A farm-systems integrator is equipping one grower's indoor smart farm in a city and needs a small self-driving robot that picks ripe strawberries from an elevated bed and carries them along. Evening picking lacks hands. The integrator maps the site, sets the robot up there and looks after it with hand tools, so a blown fuse must be reachable by taking off covers only.

The robot runs on a raised deck of 500 mm panels beside the bed. It must turn round at a dead end and never drive off an edge. Irrigation drips on it from above. Berries must not be squeezed. The collected fruit must lift off by hand, and whatever holds it must be washable. A person walking behind needs an emergency stop within reach, and nothing raised may fall when it is pressed.

The maker is a small robot builder with its own machine shop. It has no budget for hard moulds, and its plastic printers take 250 mm square.

| Need | Target or limit |
|---|---|
| Volume | 20 a year |
| Parts and shop work | at most €6,000 each |
| Fruit position | 350 to 500 mm above the deck, up to 550 mm from the robot's centreline |
| Berry | up to 50 g and 50 mm across |
| Fruit carried | 2 kg |
| Driving speed | at least 0.25 m/s |
| Width while driving | at most 450 mm |
| Turning circle, below 300 mm height | at most 500 mm |
| Steps at panel joints | 2 mm |
| Supply | 24 V, 50 W on average, 4 h per charge |
| Mass, empty | at most 20 kg, for one person to lift |

# The design

**What the site asks**

Three cases size the robot: the arm stretched sideways to the fruit, a wheel meeting a panel joint, and a stop at the deck's edge. I estimate the lower link at 0.55 kg, the upper link at 0.3 kg and the head at 0.4 kg.

**1. A round base on two driven wheels**

A 400 mm square base would sweep 566 mm and leave its panel. A round one of 400 mm turns in place. Two 100 mm hub motors stand 300 mm apart, with a swivel castor front and rear. The 24 V battery lies low between them.

**2. Keeping four wheels down**

On a rigid chassis, a 2 mm joint would lift a wheel. Separately sprung wheels fail too. The stretched arm (5.1 N m, below) shifts 5.1/0.3 = 17 N between them. At about 1 N/mm per wheel that is 17 mm at each wheel, far beyond the travel.

So a cross bar joins both swing arms into one frame, stiff in roll. It lets the wheels rise 3.1 mm and drop 4.7 mm. Each wheel carries about 31 N, which leaves 14 N on the lighter one with the arm out.

A castor meeting a 2 mm step needs 52 N × 9.8/23 = 22 N. With about 5 N of rolling drag that makes 27 N. The motors give 2 × 1 N m/0.05 m = 40 N rated, and the tyres hold 0.6 × 62 = 37 N. In reverse, the arms' pivots ahead of the wheels take a third of the thrust off the wheels' load, which leaves 0.6 × 62/1.2 = 31 N.

**3. An arm that folds over the fruit**

A straight slide 550 mm long would stick out of a 450 mm robot. An arm with upright joints carries no weight on its motors, but needs a lift of some 200 mm with its own rail and brake. I choose a turning waist with level shoulder, elbow and wrist joints.

The links are 310 and 300 mm long, nearly equal, so the folded head returns over the waist. The elbow is offset 50 mm, so the upper link lies above the lower. With the head level, the jaws reach 707 mm at 350 mm height and 653 mm at 500 mm. At 550 mm from the centreline, that leaves √(653² − 550²) = 350 mm either way along the row, before the load limit in section 4.

**4. What each joint needs and gets**

| Joint | Needed | Rated / peak |
|---|---|---|
| Shoulder, stretched | (0.55×0.18 + 0.3×0.46 + 0.4×0.61 + 0.05×0.71) × 9.81 = 5.1 N m | 4.2 / 21 |
| Elbow, level | (0.3×0.17 + 0.4×0.32 + 0.05×0.42) × 9.81 = 2.0 N m | 2.1 / 10.6 |
| Wrist | about 0.14 N m | 0.8 / 4.1 |
| Waist, to 90°/s in 0.25 s | 0.26 kg m² × 6.3 rad/s² = 1.6 N m | 3 / 5 |

The cost limit points to smart servos, with gears, encoder and driver in one case, rather than precision gearboxes with brakes. One would run at 2.4 times its rating at the shoulder, so two sit back to back. They still exceed their rating at full stretch. That is harmless for a second per pick, but after a stop they would hold until they overheat and drop the arm. So the controller refuses any pose that loads the shoulder beyond 4.2 N m, at the cost of some reach along the row; with the jaws 550 mm out it is (0.55×0.10 + 0.3×0.32 + 0.4×0.45 + 0.05×0.55) × 9.81 = 3.5 N m.

The waist has a stepper with a 5:1 gearbox and a 3:1 belt. Two 40 × 52 mm bearings stand 48 mm apart and take 5.1/0.048 = 106 N each from the arm's moment.

The lower link is two milled 22 × 10 mm bars, as far apart outside as the elbow servo is deep. The upper link is a 20 mm tube. Brackets are 3 and 4 mm aluminium sheet.

**5. Holding the stem, never the berry**

Gripping the flesh bruises it, and a separate cutter would add a servo at the arm's far end. One servo therefore closes two fingers. Soft silicone pads hold the stem while a steel blade above them closes on an acetal stopper.

A 3 mm crank runs 45° past the touch to its dead centre and strains two bowed bronze links. Each pushes 75 N, which gives 75 × 17/42 = 30 N at the stem, for grip and cut together. At dead centre the servo neither stalls nor holds. The cut lies 32 mm ahead of the nose, so a 50 mm berry hangs 7 mm clear.

**6. A fruit tray round the arm**

The tray is a D with a notch for the waist. It offers about 0.08 m² × 80 mm = 6.4 litres, enough for 2 kg in shallow layers. It sits on four screw heads with magnets; lifted off them, it slides away forward. At 404 mm it exceeds the printers, so it is glued from four sections and sealed with food-safe paint.

**7. Stopping without dropping**

The button is on the rear panel, toward the aisle. It cuts wheels and waist at once and lets the wheel brakes bite. The arm servos have no brakes, so they halt and stay powered until the arm lies on its padded rests.

Six sensors look down at the deck. At an edge met squarely, the tightest is 34 mm ahead of a castor's contact point. Braking forward unloads the wheels as thrust in reverse does, so a grip of 31 N on 17 kg stops the base in 0.3²/(2 × 1.8) = 25 mm, plus the reaction time.

**8. Leads that survive turning**

A slip ring stands inside the hollow spindle, so the camera's USB lead and the servo leads never twist at the waist. They run outside the links with slack at each joint. A thin lead for the head's board loops up behind the tray; it could snag. That stays open: it needs a guide, or a slip ring with room for it.

**Made for twenty a year**

- A €10,000 mould would add €500 to each of one year's robots, so no part needs one.
- Plates and brackets are laser-cut. Holes that must line up across a bend are drilled after bending.
- Pedestal, spindle and turntable are turned; link bars and fingers are milled.
- The bottom band and top cover are vacuum-formed ASA with draft. The silver middle cover is four printed ABS quarters.
- Head housing, screen surround and rear panel are sintered nylon with brass inserts.
- Bought: wheels, castors, servos, stepper, bearings, belt drive, slip ring, battery, computer, sensors, camera and wireless stop.

**Order of assembly and service**

1. Swing frame and castors go on the 4 mm steel chassis, then six posts and the electronics deck.
2. Waist, motor and the wireless stop's receiver are built on the upper plate, which is lowered over the slip ring.
3. The bottom band, turntable, lower link, upper link and head follow.
4. Leads are tied with every joint swept.
5. The covers above the bottom band go on in halves, so they come off with the arm in place. The battery and the fuse in its lead go in from below, and the tray last.

For a blown fuse, the tray and front top cover come off; the fuses stand under a window in the upper plate. The one in the battery's lead stands on the battery hatch and is bared with it.

**Check against the brief**

The limits set for the controller here and in section 4 belong in its software; without them the robot isn't released.

- Volume: met; no process needs more than 20 a year.
- Cost: not costed. Smart servos, sheet brackets and covers without hard moulds serve it, but parts and shop work must be added up against the €6,000 before release.
- Fruit position: met, 653 mm at the worst height, and 550 mm within the shoulder's rating.
- Berry: 50 mm clears by 7 mm, met; the joints are sized with 50 g. Clean cutting is to be tested, and so is telling ripe berries apart, which rests on camera and software.
- Fruit carried: room for 2 kg, met.
- Speed: met, 0.3 m/s with the castors trailing and no edge close ahead.
- Width: met by the rigid parts, 404 mm, with the folded elbow trailing.
- Turning circle below 300 mm: met by the rigid parts, about 442 mm over the stop button. The loose lead's loop sweeps about 457 mm with the elbow to one side; with the elbow trailing it has more slack, and is to be tested for circle and width. Higher up, the folded elbow sweeps a radius of about 330 mm, so the controller keeps it off the bed.
- Steps: the travel is enough, with 3.1 mm of rise. The push assumes a grip of 0.6 and is to be tested, also on a wet deck.
- Supply: 24 V × 10 Ah/50 W = 4.8 h by calculation. By their ratings, computer, screen, camera, boards, fan, receiver and sensors alone take up to about 35 W, which leaves 15 W for wheels, arm and losses. The average draw must be worked out over a picking round, and is to be tested.
- Mass: about 15 kg estimated; to be weighed.
- Deck edge: 9 mm remain for reaction, about 30 ms, and a wet deck may use them up. Near a mapped edge ahead and after each reversal the controller therefore lets the base only creep at 0.15 m/s: it then stops in 0.15²/(2 × 1.8) = 6 mm, which leaves 28 mm or 0.19 s; to be tested, also wet. An edge met 30° off square leaves the leading castor only 34 − 31 × tan 30° = 16 mm, too little at 0.3 m/s and 10 mm or 0.07 s beyond the stop at a creep. Each end therefore needs a second, mirrored sensor, which isn't in the model yet.
- Emergency stop: the arm is held, but with the upper link level the elbow bears 2.0 of its rated 2.1 N m, on estimated masses; whether it holds without overheating is to be tested; if not, it needs a stronger servo. The button is only 130 mm above the deck, so whether a walking person reaches it without stooping depends on the deck's height; to be tested on site. That person therefore also carries a wireless stop, which adds cost. Its receiver on the upper plate opens the same circuit as the button, also when the radio fails; its range among the beds is to be tested, also with a full tray and the arm folded above the receiver. The main switch cuts everything, so the arm must be parked before it is used. Since someone may forget, a printed rubber flap over the switch says so; an arm that can't be parked must be held up by hand first.
- Drips: covers and foam seals are meant for drips, not jets; to be tested. The four servos outside the head have neither a cover nor a stated sealing, and must get sleeves or be sealed types.
- Washing and fuses: met but for the pack's own fuse; the tray lifts off, its loose liner of closed-cell foam lifts out, and only tray and covers hide the seven blade fuses. The battery's own fuse of 40 A is inside its pack and must stay there to guard the cells; the integrator must be asked whether exchanging the pack will do. One of 20 A in its lead, under the battery hatch, carries the 15 A that flow at most and, at half the pack fuse's rating, blows first. The charge lead bypasses it and relies on the pack's protection board.
- Battery exchange and the fuse in the battery's lead need access from below, though charging does not.

design.py (build123d, millimetres) builds the pieces and their assembly, and ends with product, the parts list, where each made piece names the folder of its shop programs. Its other words: bodies: what moves as one, the first standing still; joins: how the copies of a body hold; joints: a tree, each at 0 in the pose drawn; holds_by: the pair that keeps a setting, or hand, or load; flexible: thin and springy; stops: copies that meet at the end of a range; loops: pins that close a linkage; couples: gears, screws, belts and cables; rolls: how it runs on the floor; springs: their two ends; cables: drawn only; order: each copy with the way it comes from, and how far; show: about six seconds of the product at work; along: threaded on before the wire is fixed; in_place: wound, tied or threaded where it sits; carries: the load of its use; yearly: how many are made in a year; spec: the ratings, loads, sizes and flows of such a product; drives: what moves each axis; tools: tool points with their payload. Part 1 of 5:

FILE: design.py
"""Strawberry harvesting robot: a round two-wheel base, a fruit tray and a folding servo arm with a grip-and-cut head."""
import functools
import math

from build123d import *


# ---- Threads: coarse pitch and clearance hole
PITCH = {2: 0.4, 2.5: 0.45, 3: 0.5, 4: 0.7, 5: 0.8, 6: 1}
CLEAR = {2: 2.4, 2.5: 2.9, 3: 3.4, 4: 4.5, 5: 5.5}
FINE_PITCH = 1  # sensor barrels and panel switches
INSERT_D, INSERT_L, INSERT_HOLE_L = 4, 4, 5.5  # brass heat-set insert M3
PILOT_HOLE = 2.3  # for tapping screws 2.9
LEAD_IN = 0.5
GAP, SEAM = 0.3, 0.5  # between covers, and between their front and rear halves
BEND_R = {2: 2.5, 3: 4, 4: 5}  # inner radius for each thickness of aluminium sheet
DOWEL_PRESS, DOWEL_SLIP = 0.02, 0.03  # a dowel's hole is reamed under or over size


def corners(x, y):
    return [(x, y), (-x, y), (-x, -y), (x, -y)]


def polar(radius, angle):
    return radius * math.cos(math.radians(angle)), radius * math.sin(math.radians(angle))


def circle_of(diameter, count, start=0):
    return [polar(diameter / 2, start + k * 360 / count) for k in range(count)]


# ---- Covers of the base
BASE_R, GROUND = 200, 15
BAND_TOP, BAND_DIP, BAND_DIP_X, BAND_RAMP_X = 63, 46, 71, 87  # the band dips under the screen, and likewise at the back
BAND_WALL, BAND_DRAFT, BAND_EDGE, BAND_CORNER, BAND_MOUTH_R = 2.5, 5, 5, 6, 189
BAND_SCREW_Z, BAND_WASHER_T = 28, 1
BAND_TURNS = [Rot(0, 0, angle) for angle in (-90, 30, 90, 150)]  # one screw under the screen, three at the back
TRIM_R, TRIM_T, TRIM_BOTTOM, TRIM_TOP, TRIM_NOTCH_ANGLE, TRIM_ARC = 188, 1.5, 40, 84, 50, 179.8
COVER_BOTTOM, COVER_BOTTOM_R, CREASE_Z, COVER_TOP, COVER_TOP_R = 78, 191, 107, 161, 177
COVER_WALL, COVER_FLANGE_R, COVER_RIB, COVER_RAMP_X, COVER_SETBACK, GLUE_LINE = 2.4, 155, 8, 88, 2, 0.1
RING_H, RING_INNER_R, RING_LUG_R = 12, 164, 6
RING_SCREWS = [(sx * x, sy * y) for x, y in (polar(161, 12), polar(161, 38)) for sx, sy in corners(1, 1)]
TOP_R, TOP_WALL, TOP_DRAFT, TOP_EDGE, TOP_HOLE, TOP_STANDOFF = 168, 2.5, 5, 8, 83, 40
RIM_GASKET_T, RIM_GASKET_W, RIM_GAP = 3, 5, 2  # the top cover's rim presses a foam gasket on the ring by a third
TOP_RIM = COVER_TOP + RING_H + RIM_GAP
BROW_SEAL_W = 3  # foam between the ring and the top of each panel
TOP_SEAM, STRIP_T, STRIP_W = 2, 3, 6  # foam fills the top cover's seam, squeezed by a third
SEAL_D, SEAL_H, SEAL_RISE = 86, 12, 5.5  # the halves squeeze a foam collar by 30%; it stands up inside the turntable's skirt
TOP_SOCKET_AT = (-102, 112)  # behind the tray, for the lead that loops up to the arm
PANEL_HALF, PANEL_BOTTOM, PANEL_TOP, PANEL_FACE, PANEL_BACK, PANEL_WALL = 73, 64, 168, 187, 158, 3
PANEL_SCREWS = [(x, z) for x in (-67, 67) for z in (91, 148)]
BOSS_D = 8
SCREEN_Z, SCREEN_W, SCREEN_H, SCREEN_T, VIEW_W, VIEW_H = 117, 121, 76, 5, 110, 67  # 5 inch panel
SCREEN_EARS = [(x, SCREEN_Z + z) for x, z in corners(65, 14)]
GASKET_T, GASKET_GAP, SCREEN_EAR_T = 2, 1.4, 1.6  # the foam is squeezed by 30%
FAN, FAN_T, FAN_HOLES, FAN_HOLE, FAN_AT = 50, 15, 40, 4.3, (0, 117)  # rear panel
SWITCH_AT, SWITCH_HOLE, RESET_AT, RESET_HOLE, CHARGE_AT, CHARGE_HOLE = (46, 130), 20.2, (-46, 92), 12.2, (46, 92), 8.2
RANGE_Z, RANGE_HOLE, RANGE_ANGLE, AHEAD_Z = 70.5, 6, -4, 55  # range sensors look to each side and, under the screen and the rear panel, along the way
STOP_AT, STOP_HOLE = (-46, 130), 16.2  # stop button of the 16 mm standard, on the rear panel toward the aisle, away from the arm
FLAP_W, FLAP_T, FLAP_REACH, FLAP_LEDGE, FLAP_SCREWS = 28, 1.5, (-18, 25), (10, 6), [(-9, 20), (9, 20)]  # from the main switch's middle; the ledge holds the flap 1 clear of the switch

# ---- Chassis
CHASSIS_R, CHASSIS_T, TAB_W, TAB_H = 188, 4, 20, 22
FLOOR = GROUND + CHASSIS_T
WHEEL_D, WHEEL_W, TRACK = 100, 40, 300
AXLE_Z = WHEEL_D / 2
WHEEL_SLOT = (48, 90)
HUB_FACE, HUB_D, HUB_SPIGOT, HUB_CIRCLE = 26, 28, 10, 19  # the hub motor's mounting face, from the wheel's middle
HUB_SCREWS = circle_of(HUB_CIRCLE, 4, 45)
# Both swing arms and their cross bar are one frame. It is stiff in roll and rides in mid-travel, so that the castors set the pitch, the wheels set the roll, and all four stay down.
# Its pivot lies low: a third of the braking force goes into the wheels' load, and at 60 N of braking the castors still hold 7.7 N m against 6.9.
SWING_T, SWING_PIVOT, SWING_PIVOT_Z, SWING_SPRING, SWING_HUB_R, SWING_EYE_R, SWING_TAIL_T, SWING_TAIL = 16, 90, 31, 62, 16, 10, 8, 24
SWING_X = TRACK / 2 - HUB_FACE - SWING_T / 2
SWING_DROOP, SWING_BUMP = 3, 2  # degrees: the wheels drop 4.7 into a hollow and rise 3.1 over a joint
SWING_EYE = (-SWING_PIVOT, SWING_PIVOT_Z - AXLE_Z)  # (y, z) from the wheel's axis
CROSS_BAR_D, CROSS_BAR_L, CROSS_BAR_AT, CROSS_SPIGOT_D, CROSS_SPIGOT = 22, 2 * SWING_X - SWING_T, (-57, -11), 6, 8
CROSS_BAR_SCREWS = circle_of(14, 3, 60)
PIVOT_D, PIVOT_L, PIVOT_THREAD, PIVOT_BUSH_D, PIVOT_WASHER_T, PIVOT_PLAY = 8, 30, 11, 12, 2, 0.2  # shoulder screw ISO 7379
PIVOT_SINK = PIVOT_L - SWING_T - 2 * PIVOT_WASHER_T - PIVOT_PLAY  # the shoulder sits in the block, so that its neck isn't bent
BLOCK_T, BLOCK_W, BLOCK_H, BLOCK_CORNER, BLOCK_SCREW_Y = 22, 28, 22, 5, 9
BLOCK_X = SWING_X - SWING_T / 2 - PIVOT_WASHER_T - PIVOT_PLAY / 2 - BLOCK_T / 2
SPRING_D, SPRING_WIRE, SPRING_FITTED, SPRING_FREE, SPRING_COILS = 16, 1.1, 28, 62, 11  # 0.35 N/mm. With its own weight a wheel bears 31 N (26 to 34 between the stops), and the castors share 100 N
SPRING_Z = AXLE_Z + SWING_TAIL_T / 2
GUIDE_FOOT_D, GUIDE_D, GUIDE_HOLE, CAP_SLEEVE_D, CAP_D, CAP_T, CAP_RECESS = 15, 8, 11, 12.6, 17, 3, 2
GUIDE_FOOT_H = round(SPRING_Z - SWING_TAIL_T - FLOOR - (SWING_PIVOT + SWING_SPRING + GUIDE_FOOT_D / 2 - LEAD_IN) * math.tan(math.radians(SWING_DROOP)), 1)
CAP_Z = round(SPRING_Z + (SWING_PIVOT + SWING_SPRING + CAP_SLEEVE_D / 2) * math.tan(math.radians(SWING_BUMP)), 1)
GUIDE_H, CAP_H = CAP_Z + CAP_RECESS - FLOOR, SPRING_Z + SPRING_FITTED + CAP_T - CAP_Z
CASTOR_Y, CASTOR_D, CASTOR_W, CASTOR_H, CASTOR_PLATE, CASTOR_HOLES, CASTOR_TRAIL, CASTOR_T, CASTOR_ROOM = 120, 50, 20, 70, 60, 48, 23, 2, 100
BRIDGE_HALF, BRIDGE_FOOT, BRIDGE_W, BRIDGE_T = 52, 80, 64, 4
BRIDGE_SCREWS, DECK_SCREW_X = corners(70, 20), 39
BATTERY, BATTERY_PLUG_X, BATTERY_PLUG_Z = (160, 76, 72), -58, 43  # it lies on a hatch and comes out downward, with its plug
LEAD_FUSE, LEAD_FUSE_AT, LEAD_FUSE_PIN = (12, 18, 30), (BATTERY_PLUG_X + 5.5, 55), 4  # it stands on the hatch, in the opening for the plug
HATCH_T, HATCH_PLAY, HATCH_LAP, HATCH_NOTCH, HATCH_EAR_R, HATCH_SCREWS = 3, 2, 2, (26, 66), 8, corners(36, 48)
STRAP_T, STRAP_W, STRAP_FOOT, STRAP_ARM_W, STRAP_FLAP, STRAP_PLAY, PAD_T, PAD_GAP = 2, 60, 60, 40, 20, 0.5, 3, 2
STRAP_SCREWS = corners(20, 52)
POST_D, POST_THREAD = 14, 12
POSTS = corners(88, 114) + [(91, 22), (-91, 22)]
EDGE_SENSOR_D = 8
EDGE_SENSORS = corners(171, 58) + circle_of(360, 2, 80)

# ---- Electronics deck and upper plate
DECK_STANDOFF, DECK_T, DECK_SIZE, DECK_R, DECK_HOLE, DECK_HOME_HOLE = 30, 3, (290, 296), 172, 20, 12
DECK_Z = CASTOR_H + BRIDGE_T + DECK_STANDOFF
DECK_TOP = DECK_Z + DECK_T
DECK_SCREWS = corners(DECK_SCREW_X, CASTOR_Y)
# The leads keep away from the belt: they run in clips along the deck's two edges, or through its slots and under it
POWER_SLOT, CONVERTER_SLOT = ((84, -8), (68, 14)), ((-63, 18), (32, 20))
P_CLIP_D, P_CLIP_W, P_CLIP_T, P_CLIP_GAP, P_CLIP_SCREW, P_CLIP_END = 12, 10, 1.2, 0.2, 14, 19
LANE_X, LANE_CLIPS, HEAVY_CLIP, ARM_CLIP, FRONT_CLIP = 134, (8, 84), (-36, 30), (55, -62), (5, -88)
BOARD_STANDOFF, BOARD_T = 6, 1.6
BOARD_Z = DECK_TOP + BOARD_STANDOFF
COMPUTER_AT, COMPUTER, COMPUTER_HOLES = (-72, -64), (100, 79), corners(43, 29)
POWER_AT, POWER, POWER_CORNER, POWER_HOLES = (52, -63), (140, 74), 3, [(-66, -33), (-26, -33), (66, -33), (-66, 5), (-4, 33), (66, 33)]
CONTROLLER_AT, CONTROLLER, CONTROLLER_HOLES = (0, -126), (62, 40), corners(27, 16)
FUSE_ROW, FUSE_PITCH = (27, -13), 9  # the board's seven fuses are mini blades in one row of holders; an eighth is in the battery's lead
POWER_PLUGS = {"battery": (6, 3), "servos": (8, 30), "servo rail": (56, 3), "near shoulder": (26, 22), "far shoulder": (38, 22), "elbow": (50, 22), "head": (62, 22),
               "logic": (65, -24), "controller": (-46, -30), "stop": (-15, -30), "reset": (-4.5, -30), "waist": (8, -30), "left wheel": (28, -30), "right wheel": (50, -30), "wireless stop": (-52, -20)}
CONTROLLER_SOCKETS = [(x, y) for y in (15, -15) for x in range(-20, 21, 8)] + [(x, 0) for x in (-24, -14, 14, 24)]
MODULE_EAR, MODULE_EAR_T, MODULE_STRIP, MODULE_STRIP_H = 9, 3, 10, 12
SERVO_SUPPLY_AT, SERVO_SUPPLY = (-76, 68), (64, 64, 30)
LOGIC_SUPPLY_AT, LOGIC_SUPPLY = (0, 130), (44, 28, 18)
STEPPER_DRIVER_AT, STEPPER_DRIVER = (-4, 92), (44, 34, 20)
RECEIVER_AT, RECEIVER, RECEIVER_SOCKET = (103, -5), (72, 34, 28), (-28, 12)  # of the wireless stop; on the upper plate, under plastic covers, but also under the fruit and at times the arm
PLATE_Z, PLATE_T, PLATE_R, PLATE_HALF = 153, 5, 172, 150
PLATE_TOP = PLATE_Z + PLATE_T
PLATE_WINDOWS, PLATE_WINDOW_D = [(-105, -25), (5, -105), (-50, 80)], 56  # over the computer's sockets, the controller and the servo converter
FUSE_WINDOW, FUSE_WINDOW_SHIFT, DRIVER_HOLE = (72, 28), 4, 8  # the fuses pull out upward once the tray and the front top cover are off
TOP_Z = PLATE_TOP + TOP_STANDOFF + TOP_WALL

# ---- Tray
TRAY_R, TRAY_H, TRAY_BACK, TRAY_NOTCH_R = 202, 90, 100, 66
TRAY_WALL, TRAY_FLOOR, TRAY_CORNER, TRAY_NOTCH_CORNER, TRAY_EDGE, TRAY_RIB = 2, 2.4, 22, 6, 1.5, 3
TRAY_PINS = corners(92, -92)[:2] + corners(115, 55)[:2]  # the heads of the top cover's screws locate the tray
TOP_SCREWS = TRAY_PINS + corners(30, 115)[:2]
TRAY_BOSS_D, TRAY_BOSS_H, TRAY_SOCKET_D, TRAY_SOCKET_H, MAGNET_D, MAGNET_T, LINER_T = 16, 8.4, 7.6, 4.2, 6, 2, 6
TRAY_MOUTH_D, TRAY_MOUTH_H = 13, 2.4  # the tray finds its seat from 3 aside

# ---- Waist
BEARING_D, BEARING_OD, BEARING_W, BEARING_PRESS, JOURNAL_D = 40, 52, 7, 0.02, 39.99  # 6808-2RS; the load turns with the arm, so the outer rings sit tight and the inner ones are pushed on
SPACER_BORE, SPACER_D, SPACER_RING = 40.1, 43.5, 1.5  # a sleeve between the inner rings, and a ring that keeps the circlip off the outer one
PEDESTAL_D, PEDESTAL_H, PEDESTAL_FOOT_D, PEDESTAL_FOOT_T, PEDESTAL_SPIGOT_D, PEDESTAL_SPIGOT, PEDESTAL_BORE = 76, 52, 104, 6, 60, 3, 49
PEDESTAL_SCREWS = circle_of(90, 6, 15)
BEARING_Z = (PLATE_TOP - PEDESTAL_SPIGOT, PLATE_TOP + PEDESTAL_H - BEARING_W)
SLEEVE_L = BEARING_Z[1] - BEARING_Z[0] - BEARING_W
SPINDLE_Z, SPINDLE_BORE, SPINDLE_END_D, SPINDLE_END = 129, 25, 35, 20
SPINDLE_COLLAR_D, SPINDLE_COLLAR, SPINDLE_FLANGE_D, SPINDLE_FLANGE_T, SPINDLE_SPIGOT_D, SPINDLE_SPIGOT = 43, 2, 58, 8, 32, 11  # the spigot stands above the turntable, so that no water runs in
SPINDLE_SHOULDER = BEARING_Z[1] + BEARING_W - SPINDLE_Z
SPINDLE_FACE = SPINDLE_SHOULDER + SPINDLE_COLLAR + SPINDLE_FLANGE_T
SPINDLE_SCREWS = circle_of(46, 6)
KEY, KEY_L, KEY_SEAT, KEY_WAY = 4, 16, 2.5, 1.8  # DIN 6885 A: it carries the torque and clocks the home magnet to the arm
SET_GROOVE_D, SET_GROOVE_W, SET_SCREW_L = 33, 4.15, 6  # the pulley hangs by two set screws in a groove
# A capsule slip ring stands on the deck and reaches up through the spindle; the foam bung seals round its rotor and turns it by two flats
SLIP_D, SLIP_L, SLIP_FLANGE_T, SLIP_EAR_R, SLIP_ROTOR_D, SLIP_FLATS, SLIP_ROTOR_SUNK = 22, 100, 2.5, 4, 14, 12, 20
SLIP_Z, SLIP_SCREWS = DECK_TOP + BOARD_STANDOFF, circle_of(35, 2, 135)
BUNG_D, BUNG_T, BUNG_GRIP = 27, 12, 2  # the foam is squeezed by 27%
WAIST_MIDDLE, WAIST_SWEEP = 90, 140  # in the middle of its range the arm points ahead, so the dead sector lies over the tray's notch
STOP_PIN, STOP_PIN_L, STOP_PIN_R, STOP_PIN_DEPTH = 4, 16, 33, 9  # a pin in the turntable meets one of two in the pedestal: 150 N at 5 N m
STOP_PINS = [polar(STOP_PIN_R, WAIST_MIDDLE + side * (WAIST_SWEEP + 2 * math.degrees(math.asin(STOP_PIN / 2 / STOP_PIN_R)))) for side in (-1, 1)]
CLIP_T, CLIP_GROOVE_D, CLIP_GROOVE_W = 1.75, 37.5, 1.85  # DIN 471 for a shaft of 40
TABLE_D, TABLE_T, TABLE_SKIRT, TABLE_WALL, TABLE_PLAY, TABLE_SINK_D, TABLE_SINK = 98, 8, 18, 3, 0.05, 7.5, 4.2
TABLE_TOP = SPINDLE_Z + SPINDLE_FACE + TABLE_T
BELT_PITCH, BELT_W, BELT_TEETH, PULLEY_TEETH, PINION_TEETH = 3, 9, 100, 60, 20  # HTD 3M, 3:1
BELT_CENTRES, BELT_ANGLE, BELT_BACK, BELT_LAND = 87.92, 45, 0.8, 0.38
PULLEY_FACE, PULLEY_FLANGE, PULLEY_HUB, PULLEY_HUB_D, PINION_HUB_D = 10.3, 1.2, 7.5, 45, 16
PULLEY_L = PULLEY_HUB + PULLEY_FACE + 2 * PULLEY_FLANGE
PULLEY_TOP = SPINDLE_Z + SPINDLE_END
BELT_Z = PULLEY_TOP - PULLEY_HUB - PULLEY_FLANGE - PULLEY_FACE / 2
PINION_Z = BELT_Z - PULLEY_FACE / 2 - PULLEY_FLANGE - PULLEY_HUB
MOTOR_STANDOFF, MOTOR_PLATE_T, MOTOR_PLATE, MOTOR_SLOT = 35, 4, (58, 68), 4
MOTOR_Z = PLATE_Z - MOTOR_STANDOFF - MOTOR_PLATE_T
MOTOR_POSTS = [(BELT_CENTRES + u, w) for u, w in corners(18, 26)]
MOTOR_FRAME, MOTOR_PILOT, MOTOR_SHAFT, MOTOR_FLAT = 42, 22, 8, 3.5  # NEMA 17 with a 36 mm planetary gearbox
MOTOR_SCREWS = circle_of(28, 4, 45)
HOME_R, HOME_MAGNET_D = 22.5, 5

# ---- Arm: axes and the pose
SHOULDER_Z, LOWER_LENGTH, ELBOW_OFFSET, UPPER_LENGTH = 302, 310, 50, 300
LOWER_ANGLE, UPPER_ANGLE, HEAD_ANGLE = 25, 1, 4
LOWER_RANGE, ELBOW_RANGE = (15, 150), (20, 150)  # from the horizontal, and between the links; at the least angles the arm lies on its rests
# Smart servos: width, height, depth, axis to the near end, rows of the side holes, their half pitch
LARGE_SERVO, SMALL_SERVO = (33.5, 58.5, 44, 13.75, (12, 38), 16), (28.5, 46.5, 34, 12.5, (18, 29), 11)
SERVO_FACE_HOLES, SERVO_THREAD = [(x, -z) for x in (-11, 11) for z in (22, 40)], 4
# Their horns as sold: 26 with eight M2.5 on a circle of 22, and 20.5 with eight M2 on 16, each with a raised centre; an idler has a bore there
HORN_D, HORN_PROUD, HORN_PILOT, HORN_THREAD, HORN_SCREWS = 26, 2.6, 10, 3, circle_of(22, 8)
WRIST_HORN_D, WRIST_HORN_PROUD, WRIST_PILOT, WRIST_THREAD, WRIST_HORN_SCREWS = 20.5, 2, 8, 2.5, circle_of(16, 8)
HORN_OF = {LARGE_SERVO: (HORN_D, HORN_PROUD, HORN_PILOT, 2.5, HORN_SCREWS), SMALL_SERVO: (WRIST_HORN_D, WRIST_HORN_PROUD, WRIST_PILOT, 2, WRIST_HORN_SCREWS)}
HORN_T, HORN_RISE, PILOT_PLAY = 5, 2, 0.04
HORN_ROOM = 3  # a fork is this much wider than what it holds: it passes the raised centre and moves over on to it
DISC_D, DISC_T, IDLER_PIN_L, IDLER_SCREWS = 28, 1.5, 11, HORN_SCREWS[1::2]
SHEET, FORK_T = 3, 4  # the arm's brackets and its two forks
CHEEK_FOOT, CHEEK_FOOT_W, CHEEK_W, CHEEK_H, CHEEK_WAIST, CHEEK_CABLE_Z = 38, 60, 89, 69, 12, 18.5
CHEEK_CABLE_D, GROMMET_SLIT = 20, 0.5  # a USB-A plug of 16 x 8 passes the bare hole, and the grommet goes round the leads after it
CHEEK_SCREWS = [(30, -20), (30, 20)]
SHOULDER_Y = (LARGE_SERVO[2] + HORN_ROOM) / 2
ELBOW_HALF, WRIST_HALF = LARGE_SERVO[2] / 2 + HORN_PROUD, SMALL_SERVO[2] / 2 + WRIST_HORN_PROUD
SHOULDER_HALF = SHOULDER_Y + ELBOW_HALF
REST_PAD, REST_W, REST_SEAT = (8, 20, 3), 22, 12
REST_FOOT, REST_FOOT_W, REST_X, REST_WAIST, REST_SCREW, REST_FLANGE = 24, 54, 41, 10, 245, 3
SHOULDER_FORK, SHOULDER_FORK_W = 45, 34
BAR_H, BAR_T, BAR_END, BAR_END_SCREW, BAR_THREAD = 22, 10, 292, 5.5, 11
BAR_START = SHOULDER_FORK + FORK_T
BAR_Y = LARGE_SERVO[2] / 2 - BAR_T
BAR_RECESS, BAR_RECESS_W, BAR_RECESS_DEPTH, BAR_SCREWS = (68, 252), 14, 6, (266, 284)
SPACERS, SPACER_T, SPACER_EYE, SPACER_EYE_Z, SPACER_SLIT = (177, 231), 10, 11, -18, 3.4
ELBOW_PLATE = [(257, -11), (296, -11), (310, -22), (327, -22), (327, 33), (288, 33), (280, 11), (257, 11)]
PLATE_SPACER_AT, PLATE_SPACER_D, PLATE_SPACER_THREAD = (318, -15), 8, 8
ELBOW_FORK, ELBOW_FORK_W, HOLDER_WEB, HOLDER_END = 42, 32, 40, 13
TUBE_D, TUBE_WALL, TUBE_END_D, TUBE_END_L = 20, 1.5, 19.6, 15  # the ends are turned to size
SOCKET_D, SOCKET_L, SOCKET_FLOOR, SOCKET_HOLE, SOCKET_THREAD, CROSS_PIN, CROSS_PIN_L = 27, 24, 10, 8, 6, 3, 24
SOCKET_SCREWS = circle_of(18, 4, 45)
SOCKET_PIN = (SOCKET_L + SOCKET_FLOOR) / 2
TUBE_START = ELBOW_FORK + FORK_T + SOCKET_FLOOR
TUBE_L = UPPER_LENGTH - HOLDER_WEB - SHEET - SOCKET_FLOOR - TUBE_START
TIES, CAMERA_LEAD_D = (105, 165), 4
TIE_LEADS = [polar((TUBE_D + CAMERA_LEAD_D) / 2 + 0.4, 90 + side * 20) for side in (1, 0, -1)]  # (y, z) of the three leads on the tube
LINK_TIE, LINK_LEADS = 75, [(-17, -13.4), (17, -13.4), (17, 13.4)]  # and of those on the lower link's bars

# ---- Head, from the wrist axis
HEAD_NOSE, HEAD_TAIL, HEAD_TOP, HEAD_BOTTOM, HEAD_W = -86, 78, -70, -115, 48
HEAD_WALL, HEAD_FLOOR, HEAD_CORNER, LID_T = 2.5, 3, 3, 3
HOOD_L, HOOD_H, HOOD_BACK = 32, 48, 3
CAMERA, CAMERA_DEPTH, CAMERA_SCREW_Y, CAMERA_PLUG_X = 42, 23, 10, -73
CAMERA_Z, CAMERA_X = HEAD_TOP + HOOD_H / 2, HEAD_NOSE + HOOD_L - HOOD_BACK
WRIST_FOOT, WRIST_KNEE, WRIST_HUB_R = (-46, 2), (-28, -45), 13
WRIST_SCREWS = [(x, y) for x in (-20, -40) for y in (-10, 10)]  # ahead of the wrist servo, where a driver reaches them
LID_SCREWS = [(x, y) for x in (-50, 70) for y in (-19.5, 19.5)]
TAIL_PLUGS, PLUG_THREAD, HEAD_VENT, HEAD_VENT_D = [(-9, -96), (9, -105)], 8, (72, -97), 3
SUNK_HEAD_D, SUNK_HEAD_H = 4.5, 1.25  # ISO 10642 M2
# Jaws and their linkage. The crank's pin runs along the middle, so each finger opens 14 degrees and the tips 27. The stem is cut 32 ahead of the nose, clear for a berry of 60.
# Blade and stopper touch 45 degrees before the crank's dead centre. The last 0.8 goes into play and into the links, which are bows of 120 N/mm: 75 N in each and 30 N at the stem.
# The cut asks 0.2 N m; at dead centre the servo neither stalls nor holds. Its shaft only turns the crank, whose own bearing gives the thrust back to the pivot plate.
JAW_Z, FINGER_T, FINGER_L, FINGER_W, FINGER_HUB_R, FINGER_EYE_R, JAW_PLAY = -88, 5.8, 55, 7, 5, 4, 0.1
FINGER_PIVOT, FINGER_TAIL, JAW_PIN, JAW_BUSH_D, JAW_BUSH_L = (-76, 5.5), (18, 10.5), 4, 5.5, 5
JAW_PAD_T, JAW_PAD_L, BLADE_L, BLADE_W, BLADE_T, BLADE_WEDGE, STOPPER_T = 3, 24, 26, 10, 0.8, 16.6, 3
JAW_PAD_SHORE = 20  # Shore A: the stem sinks into the pads and is held, not crushed, while the blade goes on to the stopper
JAW_DOWEL, JAW_DOWEL_L, JAW_DOWEL_AT = 2.5, 8, (BLADE_L / 2 - FINGER_L, JAW_PAD_T + FINGER_W / 2 - FINGER_PIVOT[1])  # it takes the cut's force off the screws
BLADE_SCREWS = [(JAW_DOWEL_AT[0] + x, JAW_DOWEL_AT[1]) for x in (-8, 8)]
PIVOT_PLATE, PIVOT_PLATE_W, PIVOT_PLATE_T, PIVOT_PLATE_SCREWS = (-83, -34), 28, 5, [(-44, -9), (-44, 9)]
PIVOT_PLATE_STEP, PIVOT_PLATE_RISE, PIVOT_PLATE_BOSS_D, PIVOT_PLATE_HOLE = -40, 5.5, 33, 4  # it steps up over the servo; its holes let it settle on the crank before it is tightened
CRANK_BEARING_D, CRANK_BEARING_OD, CRANK_BEARING_W, CRANK_BEARING_SHOULDER = 20, 27, 4, 25  # 6704-2RS; the outer ring sits tight; the crank finds its height in the inner one, and retaining compound sets there
JAW_LINK, JAW_LINK_T, JAW_LINK_EYE, JAW_LINK_BOW, JAW_LINK_BOW_W = 39, 1.5, 8, 16, 4
CRANK, CRANK_T, CRANK_D, CRANK_PILOT, JAW_TRAVEL, JAW_BITE = 3, 4, 19.98, 1, 80, 45
CRANK_ANGLE = 180 - JAW_BITE
JAW_SERVO, JAW_SERVO_NOSE, JAW_HORN_D, JAW_HORN_SCREWS = (34, 20, 23), 9.5, 16, [(0, -6), (0, 6)]
JAW_SERVO_SCREWS = [(JAW_SERVO[0] / 2 - JAW_SERVO_NOSE + x, y) for x, y in corners(14, 7)]
TAIL_PIN = (FINGER_PIVOT[0] + FINGER_TAIL[0], FINGER_PIVOT[1] + FINGER_TAIL[1])
CRANK_PIN_X = TAIL_PIN[0] + math.sqrt(JAW_LINK**2 - TAIL_PIN[1] ** 2)
JAW_AXIS = (CRANK_PIN_X - polar(CRANK, CRANK_ANGLE)[0], -polar(CRANK, CRANK_ANGLE)[1])
FINGER_TOP = JAW_Z + JAW_PLAY + FINGER_T
NOSE_SLOT, NOSE_Z, LAMP_Y, LAMP_D, LAMP_L, FRUIT_SENSOR_D = (32, 8), -103, 13, 5, 8.6, 8  # lamps and sensor lie flush with the nose
HEAD_BOARD_X, HEAD_BOARD, HEAD_BOARD_BOSS, HEAD_BOARD_SCREWS = 35, (28, 30), 6, [(-9, -10), (9, 10)]

UP, DOWN, RIGHT, LEFT, FRONT, BACK = (0, 0, 1), (0, 0, -1), (1, 0, 0), (-1, 0, 0), (0, -1, 0), (0, 1, 0)
ON, UNDER = (Align.CENTER, Align.CENTER, Align.MIN), (Align.CENTER, Align.CENTER, Align.MAX)


def at(x, y, z, out=UP):
    """A place on a face, with its z pointing out of the face."""
    return Location(Plane((x, y, z), x_dir=(0, 1, 0) if abs(out[0]) > 0.9 else (1, 0, 0), z_dir=out))


def places(points, z, out=UP, frame=Pos()):
    return [frame * at(x, y, z, out) for x, y in points]


def shifted(points, centre):
    return [(centre[0] + x, centre[1] + y) for x, y in points]


def ears(size):
    """The two screw holes of a potted module."""
    return [(side * (size[0] + MODULE_EAR) / 2, 0) for side in (-1, 1)]


def terminals(size):
    """The four keyed sockets along a module's front."""
    return [(x, (MODULE_STRIP - size[1]) / 2) for x in (-12, -4, 4, 12)]


def link_frame(point, angle):
    return Location(point, (0, -angle, 0))


HALVES = [Rot(0, 0, 0), Rot(0, 0, 180)]
BELT = Rot(0, 0, BELT_ANGLE)
MOTOR_AT, HOME_AT = polar(BELT_CENTRES, BELT_ANGLE), polar(HOME_R, BELT_ANGLE)
LOWER = link_frame((0, 0, SHOULDER_Z), LOWER_ANGLE)
ELBOW = (LOWER * Pos(LOWER_LENGTH, 0, ELBOW_OFFSET)).position
UPPER = link_frame(ELBOW, UPPER_ANGLE)
WRIST = (UPPER * Pos(-UPPER_LENGTH, 0, 0)).position
HEAD = link_frame(WRIST, HEAD_ANGLE)
SHOULDER_PARKED = link_frame((0, 0, SHOULDER_Z), LOWER_RANGE[0])
ELBOW_PARKED = link_frame((LOWER_LENGTH, 0, ELBOW_OFFSET), -ELBOW_RANGE[0])  # on the lower link
SHOULDER_SEAT = SHOULDER_PARKED * Pos(SHOULDER_FORK + FORK_T / 2, 0, -SHOULDER_FORK_W / 2 - REST_PAD[2])  # the pads lie under the webs of the forks
ELBOW_SEAT = ELBOW_PARKED * Pos(-ELBOW_FORK - FORK_T / 2, 0, -ELBOW_FORK_W / 2 - REST_PAD[2])
P_CLIPS = ([turn * Pos(-LANE_X, side * y, DECK_TOP) for turn, side in zip(HALVES, (1, -1)) for y in LANE_CLIPS]
           + [at(x, y, DECK_Z, DOWN) * Rot(0, 0, -90) for x, y in (HEAVY_CLIP, ARM_CLIP, FRONT_CLIP)])
P_CLIP_SCREWS = [clip * Pos(P_CLIP_SCREW, 0, 2 * P_CLIP_T + P_CLIP_GAP) for clip in P_CLIPS]
BAND_LEAN, TOP_LEAN = math.tan(math.radians(BAND_DRAFT)), math.tan(math.radians(TOP_DRAFT))
BAND_SCREW = at(BASE_R - (BAND_SCREW_Z - GROUND) * BAND_LEAN, 0, BAND_SCREW_Z, (1, 0, BAND_LEAN))


# ---- Features that many pieces share
def bore(d, depth):
    Cylinder(d / 2, depth, align=UNDER, mode=Mode.SUBTRACT)


def tapped(d, depth):
    """A blind thread, with its tap drill three pitches deeper."""
    bore(d, depth)
    bore(d - PITCH[d], depth + 3 * PITCH[d])


def holes(points, d):
    with Locations(*points):
        Circle(d / 2, mode=Mode.SUBTRACT)


def turned(outline):
    """A solid of revolution about z from its (radius, z) corners."""
    with BuildPart() as solid:
        with BuildSketch(Plane.XZ):
            Polygon(*outline, align=None)
        revolve(axis=Axis.Z)
    return solid.part


def bent_section(middle, t, radius=None):
    """Sheet of thickness t along its middle line, bent at this inner radius."""
    with BuildSketch() as section:
        with BuildLine():
            FilletPolyline(*middle, radius=(radius or BEND_R[t]) + t / 2)
        trace(line_width=t)
    return section.sketch


def tangent_outline(discs):
    """The outline that a band takes round discs (x, y, radius), given anticlockwise."""
    runs = []
    for (x0, y0, r0), (x1, y1, r1) in zip(discs, discs[1:] + discs[:1]):
        out = math.degrees(math.atan2(y1 - y0, x1 - x0) - math.acos((r0 - r1) / math.hypot(x1 - x0, y1 - y0)))
        runs += [(Vector(x0, y0) + polar(r0, out)), (Vector(x1, y1) + polar(r1, out))]
    with BuildSketch() as outline:
        Polygon(*[p for p, q in zip(runs, runs[1:] + runs[:1]) if (p - q).length > 1e-6], align=None)
        for x, y, r in discs:
            if r:
                with Locations((x, y)):
                    Circle(r)
    return outline.sketch


# ---- Chassis
def battery_way(grow):
    """The opening for the battery and its plug, larger all round by grow."""
    with BuildSketch() as plan:
        Rectangle(BATTERY[0] + 2 * (HATCH_PLAY + grow), BATTERY[1] + 2 * (HATCH_PLAY + grow))
        with Locations((BATTERY_PLUG_X, 0)):
            Rectangle(HATCH_NOTCH[0] + 2 * grow, HATCH_NOTCH[1] + grow, align=(Align.CENTER, Align.MIN))
        fillet(plan.vertices(), 4)
    return plan.sketch


def make_chassis():
    tab_x = BAND_SCREW.position.X - BAND_WALL - GAP - CHASSIS_T / 2
    knee = tab_x + (BAND_SCREW_Z - GROUND - CHASSIS_T / 2) * BAND_LEAN
    tab = bent_section([(CHASSIS_R - 4, CHASSIS_T / 2), (knee, CHASSIS_T / 2), (knee - (TAB_H - CHASSIS_T / 2) * BAND_LEAN, TAB_H)], CHASSIS_T, CHASSIS_T)
    with BuildPart() as chassis:
        with BuildSketch():
            Circle(CHASSIS_R)
            with GridLocations(TRACK, 0, 2, 1):
                RectangleRounded(*WHEEL_SLOT, 5, mode=Mode.SUBTRACT)
            holes([(0, CASTOR_Y), (0, -CASTOR_Y)], CASTOR_ROOM)
            add(battery_way(0), mode=Mode.SUBTRACT)
            holes(POSTS + [(side * SWING_X, SWING_SPRING) for side in (-1, 1)], CLEAR[5])
            holes(shifted(corners(BLOCK_X, BLOCK_SCREW_Y), (0, -SWING_PIVOT)), CLEAR[5])
            holes(STRAP_SCREWS + HATCH_SCREWS + shifted(BRIDGE_SCREWS, (0, CASTOR_Y)) + shifted(BRIDGE_SCREWS, (0, -CASTOR_Y)), 4)
            holes(EDGE_SENSORS, EDGE_SENSOR_D)
        extrude(amount=CHASSIS_T)
        for turn in BAND_TURNS:  # tabs that carry the band
            with BuildSketch(Plane(turn * Plane.XZ.location)):
                add(tab)
            extrude(amount=TAB_W / 2, both=True)
        with Locations(*[turn * Pos(0, 0, -GROUND) * BAND_SCREW for turn in BAND_TURNS]):
            bore(4, BAND_WALL + CHASSIS_T + 2)
    return chassis.part


def make_battery_hatch():
    with BuildPart() as hatch:
        with BuildSketch():
            add(battery_way(HATCH_LAP))
            with GridLocations(2 * HATCH_SCREWS[0][0], 0, 2, 1):
                SlotCenterToCenter(2 * HATCH_SCREWS[0][1], 2 * HATCH_EAR_R, rotation=90)
            holes(HATCH_SCREWS, CLEAR[4])
        extrude(amount=HATCH_T)
    return hatch.part


def make_pivot_block():
    with BuildPart() as block:
        with BuildSketch(Plane.YZ) as side:
            Rectangle(BLOCK_W, BLOCK_H, align=(Align.CENTER, Align.MIN))
            fillet(side.vertices().group_by(Axis.Y)[-1], BLOCK_CORNER)
            holes([(0, SWING_PIVOT_Z - FLOOR)], 6)
        extrude(amount=BLOCK_T / 2, both=True)
        with Locations(at(BLOCK_T / 2, 0, SWING_PIVOT_Z - FLOOR, RIGHT)):
            bore(PIVOT_D, PIVOT_SINK)
        with Locations(*places([(0, -BLOCK_SCREW_Y), (0, BLOCK_SCREW_Y)], 0, DOWN)):
            tapped(5, POST_THREAD)
    return block.part


def make_swing_arm():
    root = SWING_SPRING - SWING_TAIL / 2
    body = tangent_outline([(*SWING_EYE, SWING_EYE_R), (0, 0, SWING_HUB_R), (root, -SWING_TAIL_T / 2, 0), (root, SWING_TAIL_T / 2, 0), (0, 0, SWING_HUB_R)])
    with BuildPart() as arm:
        with BuildSketch(Plane.YZ) as side:
            add(body)
            with Locations((SWING_SPRING, 0)):
                Rectangle(SWING_TAIL, SWING_TAIL_T)
            fillet([v for v in side.vertices() if abs(v.X - root) < 0.01], 10)
            fillet(side.vertices().group_by(Axis.X)[-1], 2)
            holes([SWING_EYE], PIVOT_BUSH_D)
            holes([CROSS_BAR_AT], CROSS_SPIGOT_D)
            holes(shifted(CROSS_BAR_SCREWS, CROSS_BAR_AT), CLEAR[4])
            holes([(0, 0)], HUB_SPIGOT)
            holes(HUB_SCREWS, CLEAR[3])
        extrude(amount=SWING_T / 2, both=True)
        with Locations((0, SWING_SPRING, SWING_TAIL_T / 2)):
            bore(GUIDE_HOLE, SWING_TAIL_T)
    return arm.part


def make_cross_bar():
    with BuildPart() as bar:  # its screws are tightened with both arms lying on a flat plate
        Cylinder(CROSS_BAR_D / 2, CROSS_BAR_L)
        chamfer(bar.edges().filter_by(GeomType.CIRCLE), LEAD_IN)
        Cylinder((CROSS_SPIGOT_D - PILOT_PLAY) / 2, CROSS_BAR_L + 2 * CROSS_SPIGOT)
        chamfer(bar.edges().group_by(Axis.Z)[0] + bar.edges().group_by(Axis.Z)[-1], LEAD_IN)
        with Locations(*places(CROSS_BAR_SCREWS, CROSS_BAR_L / 2), *places(CROSS_BAR_SCREWS, -CROSS_BAR_L / 2, DOWN)):
            tapped(4, POST_THREAD)
    return bar.part


def make_spring_guide():
    with BuildPart() as guide:  # its foot is the arm's lower stop
        Cylinder(GUIDE_FOOT_D / 2, GUIDE_FOOT_H, align=ON)
        chamfer(guide.edges().filter_by(GeomType.CIRCLE), LEAD_IN)
        Cylinder(GUIDE_D / 2, GUIDE_H, align=ON)
        chamfer(guide.edges().group_by(Axis.Z)[-1], LEAD_IN)
        with Locations(at(0, 0, 0, DOWN)):
            tapped(5, POST_THREAD)
        with Locations((0, 0, GUIDE_H)):
            tapped(4, POST_THREAD)
    return guide.part


def make_spring_cap():
    with BuildPart() as cap:  # its sleeve guides the spring and is the arm's upper stop
        with Locations((0, 0, CAP_H)):
            Cylinder(CAP_D / 2, CAP_T, align=UNDER)
            chamfer(cap.edges().group_by(Axis.Z)[-1], LEAD_IN)
            Cylinder(CAP_SLEEVE_D / 2, CAP_H, align=UNDER)
            bore(CLEAR[4], CAP_H)
        with Locations(at(0, 0, 0, DOWN)):
            bore(GUIDE_D + 0.1, CAP_RECESS)
    return cap.part


def make_wheel_spring():
    with BuildPart() as spring:
        Cylinder(SPRING_D / 2, SPRING_FITTED, align=ON)
        Hole(SPRING_D / 2 - SPRING_WIRE)
    return spring.part


def make_castor_bridge():
    leg, foot, top = BRIDGE_HALF + BRIDGE_T / 2, BRIDGE_T / 2, CASTOR_H - FLOOR + BRIDGE_T / 2
    hat = bent_section([(-BRIDGE_FOOT, foot), (-leg, foot), (-leg, top), (leg, top), (leg, foot), (BRIDGE_FOOT, foot)], BRIDGE_T)
    with BuildPart() as bridge:
        with BuildSketch(Plane.XZ):
            add(hat)
        extrude(amount=BRIDGE_W / 2, both=True)
        with Locations(*places(BRIDGE_SCREWS, BRIDGE_T)):
            bore(CLEAR[4], BRIDGE_T)
        with Locations(*places(corners(CASTOR_HOLES / 2, CASTOR_HOLES / 2), top + BRIDGE_T / 2)):
            bore(CLEAR[5], BRIDGE_T)
        with Locations(*places([(-DECK_SCREW_X, 0), (DECK_SCREW_X, 0)], top + BRIDGE_T / 2)):
            bore(4, BRIDGE_T)
    return bridge.part


def make_battery_strap():
    end, leg = (size / 2 + STRAP_PLAY + STRAP_T / 2 for size in BATTERY[:2])
    foot, top = STRAP_T / 2, BATTERY[2] - CHASSIS_T + PAD_GAP + STRAP_T / 2
    hat = bent_section([(-STRAP_FOOT, foot), (-leg, foot), (-leg, top), (leg, top), (leg, foot), (STRAP_FOOT, foot)], STRAP_T)
    flaps = bent_section([(-end, top - STRAP_FLAP), (-end, top), (end, top), (end, top - STRAP_FLAP)], STRAP_T)
    with BuildPart() as strap:
        with BuildSketch(Plane.YZ):
            add(hat)
        extrude(amount=STRAP_W / 2, both=True)
        with BuildSketch(Plane.XZ):
            add(flaps)
        extrude(amount=STRAP_ARM_W / 2, both=True)
        with Locations(*places(STRAP_SCREWS, STRAP_T)):
            bore(CLEAR[4], STRAP_T)
    return strap.part


def make_battery_pad():
    with BuildPart() as pad:
        with BuildSketch():
            RectangleRounded(BATTERY[0] - 10, STRAP_ARM_W, 3)
        extrude(amount=PAD_T)
    return pad.part


def make_post():
    with BuildPart() as post:
        Cylinder(POST_D / 2, PLATE_Z - FLOOR, align=ON)
        chamfer(post.edges().filter_by(GeomType.CIRCLE), LEAD_IN)
        with Locations(at(0, 0, 0, DOWN), at(0, 0, PLATE_Z - FLOOR)):
            tapped(5, POST_THREAD)
    return post.part


BOARD_HOLES = shifted(COMPUTER_HOLES, COMPUTER_AT) + shifted(POWER_HOLES, POWER_AT) + shifted(CONTROLLER_HOLES, CONTROLLER_AT)
MODULE_HOLES = shifted(ears(SERVO_SUPPLY), SERVO_SUPPLY_AT) + shifted(ears(LOGIC_SUPPLY), LOGIC_SUPPLY_AT) + shifted(ears(STEPPER_DRIVER), STEPPER_DRIVER_AT)


def make_deck():
    with BuildPart() as deck:
        with BuildSketch() as plan:
            Rectangle(*DECK_SIZE)
            Circle(DECK_R, mode=Mode.INTERSECT)
            fillet(plan.vertices(), 8)
            holes([(0, 0)], DECK_HOLE)
            holes([HOME_AT], DECK_HOME_HOLE)
            for centre, size in (POWER_SLOT, CONVERTER_SLOT):
                with Locations(centre):
                    RectangleRounded(*size, 5, mode=Mode.SUBTRACT)
            holes(POSTS, POST_D + 2)
            with Locations(MOTOR_AT):
                RectangleRounded(MOTOR_FRAME + 10, MOTOR_FRAME + 10, 5, mode=Mode.SUBTRACT)
            holes(DECK_SCREWS, CLEAR[4])
            holes(BOARD_HOLES + MODULE_HOLES + SLIP_SCREWS, 3)
            holes([(p.position.X, p.position.Y) for p in P_CLIP_SCREWS], 4)
        extrude(amount=DECK_T)
    return deck.part


def make_power_board():
    with BuildPart() as board:
        with BuildSketch():
            RectangleRounded(*POWER, POWER_CORNER)
            holes(POWER_HOLES, 3.2)
        extrude(amount=BOARD_T)
    return board.part


def make_upper_plate():
    with BuildPart() as plate:
        with BuildSketch() as plan:
            Circle(PLATE_R)
            Rectangle(3 * PLATE_R, 2 * PLATE_HALF, mode=Mode.INTERSECT)
            fillet(plan.vertices(), 5)
            holes([(0, 0)], PEDESTAL_SPIGOT_D + GAP)
            holes(PLATE_WINDOWS, PLATE_WINDOW_D)
            with Locations(Pos(*POWER_AT) * Pos(*FUSE_ROW) * Pos(0, FUSE_WINDOW_SHIFT)):
                RectangleRounded(*FUSE_WINDOW, 6, mode=Mode.SUBTRACT)
            holes(shifted(POWER_HOLES[2:], POWER_AT), DRIVER_HOLE)  # the board's other two screws lie under the controller's window
            holes(POSTS, CLEAR[5])
            holes(PEDESTAL_SCREWS, 5)
            holes(TOP_SCREWS, 4)
            with Locations(*[BELT * Pos(*p) for p in MOTOR_POSTS]):  # slots to tighten the belt from above
                SlotCenterToCenter(MOTOR_SLOT, CLEAR[4] + GAP, mode=Mode.SUBTRACT)
            holes(RING_SCREWS, 3)
            holes(shifted(ears(RECEIVER), RECEIVER_AT), 3)
        extrude(amount=PLATE_T)
    return plate.part


# ---- Covers
def band_body(inset, bottom):
    """The band as a solid, smaller all round by inset."""
    foot = BASE_R - inset + (GROUND - bottom) * BAND_LEAN
    ramp = inset * math.tan(math.atan2(BAND_TOP - BAND_DIP, BAND_RAMP_X - BAND_DIP_X) / 2)
    half = [(BAND_DIP_X + ramp, BAND_DIP - inset), (BAND_RAMP_X + ramp, BAND_TOP - inset), (2 * BASE_R, BAND_TOP - inset), (2 * BASE_R, -GROUND)]
    with BuildPart() as body:
        with Locations((0, 0, bottom)):
            Cone(foot, foot - BAND_TOP * BAND_LEAN, BAND_TOP, align=ON)
        with BuildSketch(Plane.XZ) as front:
            Polygon(*half[::-1], *[(-x, z) for x, z in half], align=None)
            fillet(front.vertices().group_by(Axis.Y)[1], BAND_CORNER - BAND_WALL + inset)
            fillet([v for v in front.vertices().group_by(Axis.Y)[-1] if abs(v.X) < BASE_R], BAND_CORNER - inset)
        extrude(amount=2 * BASE_R, both=True, mode=Mode.INTERSECT)
        skirt = body.faces().filter_by(GeomType.CONE)[0]
        fillet([e for e in skirt.edges() if e.bounding_box().min.Z > bottom + 1], BAND_EDGE - inset)
    return body.part


def make_bottom_band():
    with BuildPart() as band:
        add(band_body(0, GROUND))
        add(band_body(BAND_WALL, GROUND - 5), mode=Mode.SUBTRACT)
        Cylinder(BAND_MOUTH_R, 2 * BAND_TOP, align=ON, mode=Mode.SUBTRACT)
        with Locations(*[turn * BAND_SCREW * Pos(0, 0, 1) for turn in BAND_TURNS]):
            bore(CLEAR[4], BAND_WALL + 2)
    return band.part


def make_trim_band():
    with BuildPart() as trim:  # the front half; turned by 180 degrees it is the rear one
        with BuildSketch(Plane(Rot(0, 0, 270 - TRIM_ARC / 2) * Plane.XZ.location)):
            with Locations((TRIM_R, TRIM_BOTTOM)):
                Rectangle(TRIM_T, TRIM_TOP - TRIM_BOTTOM, align=(Align.MAX, Align.MIN))
        revolve(axis=Axis.Z, revolution_arc=TRIM_ARC)
        with BuildSketch(Plane.XY.offset(PANEL_BOTTOM - GAP)):  # notch for the screen or the rear panel
            Polygon((0, 0), *[polar(2 * BASE_R, 270 + side * TRIM_NOTCH_ANGLE / 2) for side in (-1, 1)], align=None)
        extrude(amount=TRIM_TOP, mode=Mode.SUBTRACT)
        with Locations(Rot(0, 0, RANGE_ANGLE) * at(TRIM_R, 0, RANGE_Z, RIGHT), at(0, -TRIM_R, AHEAD_Z, FRONT)):
            bore(RANGE_HOLE, 2 * TRIM_T)
    return trim.part

@functools.cache
def make_right_cover():
    """The quarter of the middle cover right of the screen; turned by 180 degrees it is the rear left one. Its seams lie at the sides"""
    seat, window = TRIM_R + GLUE_LINE, PANEL_HALF + GAP
    outside = [(COVER_BOTTOM_R - 0.5, PANEL_BOTTOM), (COVER_BOTTOM_R, COVER_BOTTOM), (BASE_R, CREASE_Z), (COVER_TOP_R, COVER_TOP)]
    inside = [(COVER_FLANGE_R, COVER_TOP), (COVER_FLANGE_R, PLATE_TOP), (COVER_TOP_R - COVER_WALL / 2, PLATE_TOP), (BASE_R - COVER_WALL, CREASE_Z), (seat + 3, TRIM_TOP + 3), (seat, TRIM_TOP), (seat, PANEL_BOTTOM)]
    rib = [(seat + 1, TRIM_TOP + GAP), (BASE_R - 1, CREASE_Z), (COVER_TOP_R - 1, PLATE_TOP), (PLATE_R + 1, PLATE_TOP), (PLATE_R + 1, PLATE_Z - 6), (BASE_R - COVER_WALL - COVER_RIB, CREASE_Z), (seat - COVER_RIB / 2, TRIM_TOP + GAP)]
    with BuildPart() as cover:
        with BuildSketch(Plane.XY.offset(TRIM_TOP + GAP)):  # wall and flange of the window
            with Locations((window, -PANEL_BACK)):
                Rectangle(COVER_WALL, BASE_R, align=(Align.MIN, Align.MAX))
            with Locations((window + COVER_WALL, -PANEL_BACK)):
                Rectangle(2 * BOSS_D, PANEL_WALL, align=(Align.MAX, Align.MIN))
        extrude(amount=COVER_TOP - TRIM_TOP - GAP)
        add(turned([(0, PANEL_BOTTOM), *[(r - 1, z) for r, z in outside], (0, COVER_TOP)]), mode=Mode.INTERSECT)
        with BuildPart():
            add(turned(outside + inside))
            with BuildSketch(Plane.XZ.offset(SEAM / 2)):
                Polygon((window, PANEL_BOTTOM), (window + 1, PANEL_BOTTOM), (COVER_RAMP_X, COVER_BOTTOM), (2 * BASE_R, COVER_BOTTOM), (2 * BASE_R, PANEL_TOP), (window, PANEL_TOP), align=None)
            extrude(amount=PANEL_FACE - COVER_SETBACK - SEAM / 2, mode=Mode.INTERSECT)
        with BuildSketch(Plane.XZ.offset(SEAM / 2)):  # a rib keeps the free edge in shape
            Polygon(*rib, align=None)
        extrude(amount=COVER_WALL)
        with Locations(*places(RING_SCREWS, COVER_TOP)):
            bore(CLEAR[3], COVER_TOP - PLATE_TOP)
        with Locations(*[at(x, -PANEL_BACK, z, FRONT) for x, z in PANEL_SCREWS]):
            bore(CLEAR[3], PANEL_WALL)
    return cover.part


def make_left_cover():
    with BuildPart() as cover:
        add(make_right_cover())
        mirror(about=Plane.YZ, mode=Mode.REPLACE)
    return cover.part


def make_top_ring():
    with BuildPart() as ring:  # one of two halves
        with BuildSketch():
            Circle(COVER_TOP_R)
            Circle(RING_INNER_R, mode=Mode.SUBTRACT)
            with Locations(*RING_SCREWS):
                Circle(RING_LUG_R)
            holes(RING_SCREWS, CLEAR[3])
            with Locations((0, -SEAM / 2)):
                Rectangle(2 * BASE_R, BASE_R, align=(Align.CENTER, Align.MAX), mode=Mode.INTERSECT)
        extrude(amount=RING_H)
    return ring.part


def make_rim_gasket():
    middle = TOP_R - TOP_WALL / 2
    with BuildPart() as gasket:  # one on each half of the ring; their ends meet under the tray
        with BuildSketch():
            Circle(middle + RIM_GASKET_W / 2)
            Circle(middle - RIM_GASKET_W / 2, mode=Mode.SUBTRACT)
            Rectangle(2 * BASE_R, BASE_R, align=(Align.CENTER, Align.MAX), mode=Mode.INTERSECT)
        extrude(amount=RIM_GASKET_T)
    return gasket.part


def make_brow_seal():
    with BuildPart() as seal:
        with BuildSketch():
            Circle(COVER_TOP_R)
            Circle(COVER_TOP_R - BROW_SEAL_W, mode=Mode.SUBTRACT)
            Rectangle(2 * PANEL_HALF, BASE_R, align=(Align.CENTER, Align.MAX), mode=Mode.INTERSECT)
        extrude(amount=GASKET_T)
    return seal.part


def top_body(inset, bottom):
    """The top cover as a solid, smaller all round by inset."""
    with BuildPart() as body:
        with Locations((0, 0, bottom)):
            Cone(TOP_R - inset + (TOP_RIM - bottom) * TOP_LEAN, TOP_R - inset - (TOP_Z - inset - TOP_RIM) * TOP_LEAN, TOP_Z - inset - bottom, align=ON)
        fillet(body.edges().group_by(Axis.Z)[-1], TOP_EDGE - inset)
    return body.part


def top_half(side):
    """The top cover is parted at the waist axis, so that it comes off with the arm in place. Its seam lies under the tray and at the sides"""
    with BuildPart() as cover:
        add(top_body(0, TOP_RIM))
        add(top_body(TOP_WALL, COVER_TOP), mode=Mode.SUBTRACT)
        for points, d in (([(0, 0)], TOP_HOLE), ([TOP_SOCKET_AT], PLUG_THREAD + 2 * GLUE_LINE), (TOP_SCREWS, CLEAR[4])):
            with Locations(*places(points, TOP_Z)):
                bore(d, TOP_WALL)
        with Locations((0, side * (BASE_R + TOP_SEAM) / 2, TOP_Z)):
            Box(2 * BASE_R, BASE_R, 2 * TOP_Z, mode=Mode.INTERSECT)
    return cover.part


def make_front_top_cover():
    return top_half(-1)


def make_rear_top_cover():
    return top_half(1)


def make_seam_strip():
    outside, inside = ([(SEAL_D / 2, TOP_Z - inset), (TOP_R - inset - (TOP_Z - inset - TOP_RIM) * TOP_LEAN, TOP_Z - inset), (TOP_R - inset, TOP_RIM)] for inset in (0, STRIP_W))
    with BuildPart() as strip:  # it follows the cover's section from the collar to the rim; y is the height
        with BuildSketch() as section:
            Polygon(*inside, *outside[::-1], align=None)
            for corner, radius in ((outside[1], TOP_EDGE), (inside[1], TOP_EDGE - STRIP_W)):
                fillet(section.vertices().sort_by_distance((*corner, 0))[0], radius)
        extrude(amount=STRIP_T)
    return strip.part


def make_pedestal_seal():
    with BuildPart() as seal:
        Cylinder(SEAL_D / 2, SEAL_H, align=ON)
        Hole(PEDESTAL_D / 2 + GLUE_LINE / 2)
    return seal.part


def panel_box():
    """What the screen surround and the rear panel share: a box that fills the cover's window."""
    depth, top = PANEL_FACE - PANEL_BACK, COVER_TOP - GASKET_GAP
    with BuildPart() as box:
        with BuildSketch(Plane.XZ.offset(PANEL_BACK)):
            with Locations((0, (PANEL_BOTTOM + PANEL_TOP) / 2)):
                RectangleRounded(2 * PANEL_HALF, PANEL_TOP - PANEL_BOTTOM, 2)
        extrude(amount=depth)
        chamfer(box.edges().group_by(Axis.Y)[0], 1)
        with Locations((0, 0, top)):  # the brow follows the top ring
            Cylinder(COVER_TOP_R + GAP, RING_H, align=ON, mode=Mode.SUBTRACT)
        with BuildSketch(Plane.XZ.offset(PANEL_BACK)):
            with Locations((0, (PANEL_BOTTOM + top) / 2)):
                RectangleRounded(2 * (PANEL_HALF - PANEL_WALL), top - PANEL_BOTTOM - 2 * PANEL_WALL, 1)
            holes(PANEL_SCREWS, BOSS_D)
        extrude(amount=depth - PANEL_WALL, mode=Mode.SUBTRACT)
        with Locations(*[at(x, -PANEL_BACK, z, BACK) for x, z in PANEL_SCREWS]):
            bore(INSERT_D, INSERT_HOLE_L + 1)
    return box.part


PANEL_INSIDE = PANEL_WALL - PANEL_FACE
SCREEN_EAR_Y = PANEL_INSIDE + GASKET_GAP + SCREEN_T


def make_screen_surround():
    with BuildPart() as surround:
        add(panel_box())
        with BuildSketch(Plane.XZ.offset(PANEL_FACE)):  # the bezel slopes in to the glass
            with Locations((0, SCREEN_Z)):
                Rectangle(VIEW_W + 4 * PANEL_WALL, VIEW_H + 4 * PANEL_WALL)
        with BuildSketch(Plane.XZ.offset(-PANEL_INSIDE - 1)):
            with Locations((0, SCREEN_Z)):
                Rectangle(VIEW_W, VIEW_H)
        loft(mode=Mode.SUBTRACT)
        with Locations(at(0, PANEL_INSIDE, SCREEN_Z, BACK)):
            Box(VIEW_W, VIEW_H, PANEL_WALL, align=UNDER, mode=Mode.SUBTRACT)
        with Locations(*[at(x, SCREEN_EAR_Y, z, BACK) for x, z in SCREEN_EARS]):
            Cylinder(BOSS_D / 2, SCREEN_EAR_Y - PANEL_INSIDE, align=UNDER)
            bore(INSERT_D, INSERT_HOLE_L)
    return surround.part


def make_screen_gasket():
    with BuildPart() as gasket:
        with BuildSketch():
            RectangleRounded(SCREEN_W, SCREEN_H, 1)
            RectangleRounded(VIEW_W + 1, VIEW_H + 1, 1, mode=Mode.SUBTRACT)
        extrude(amount=GASKET_T)
    return gasket.part


FAN_SCREWS = shifted(corners(FAN_HOLES / 2, FAN_HOLES / 2), FAN_AT)
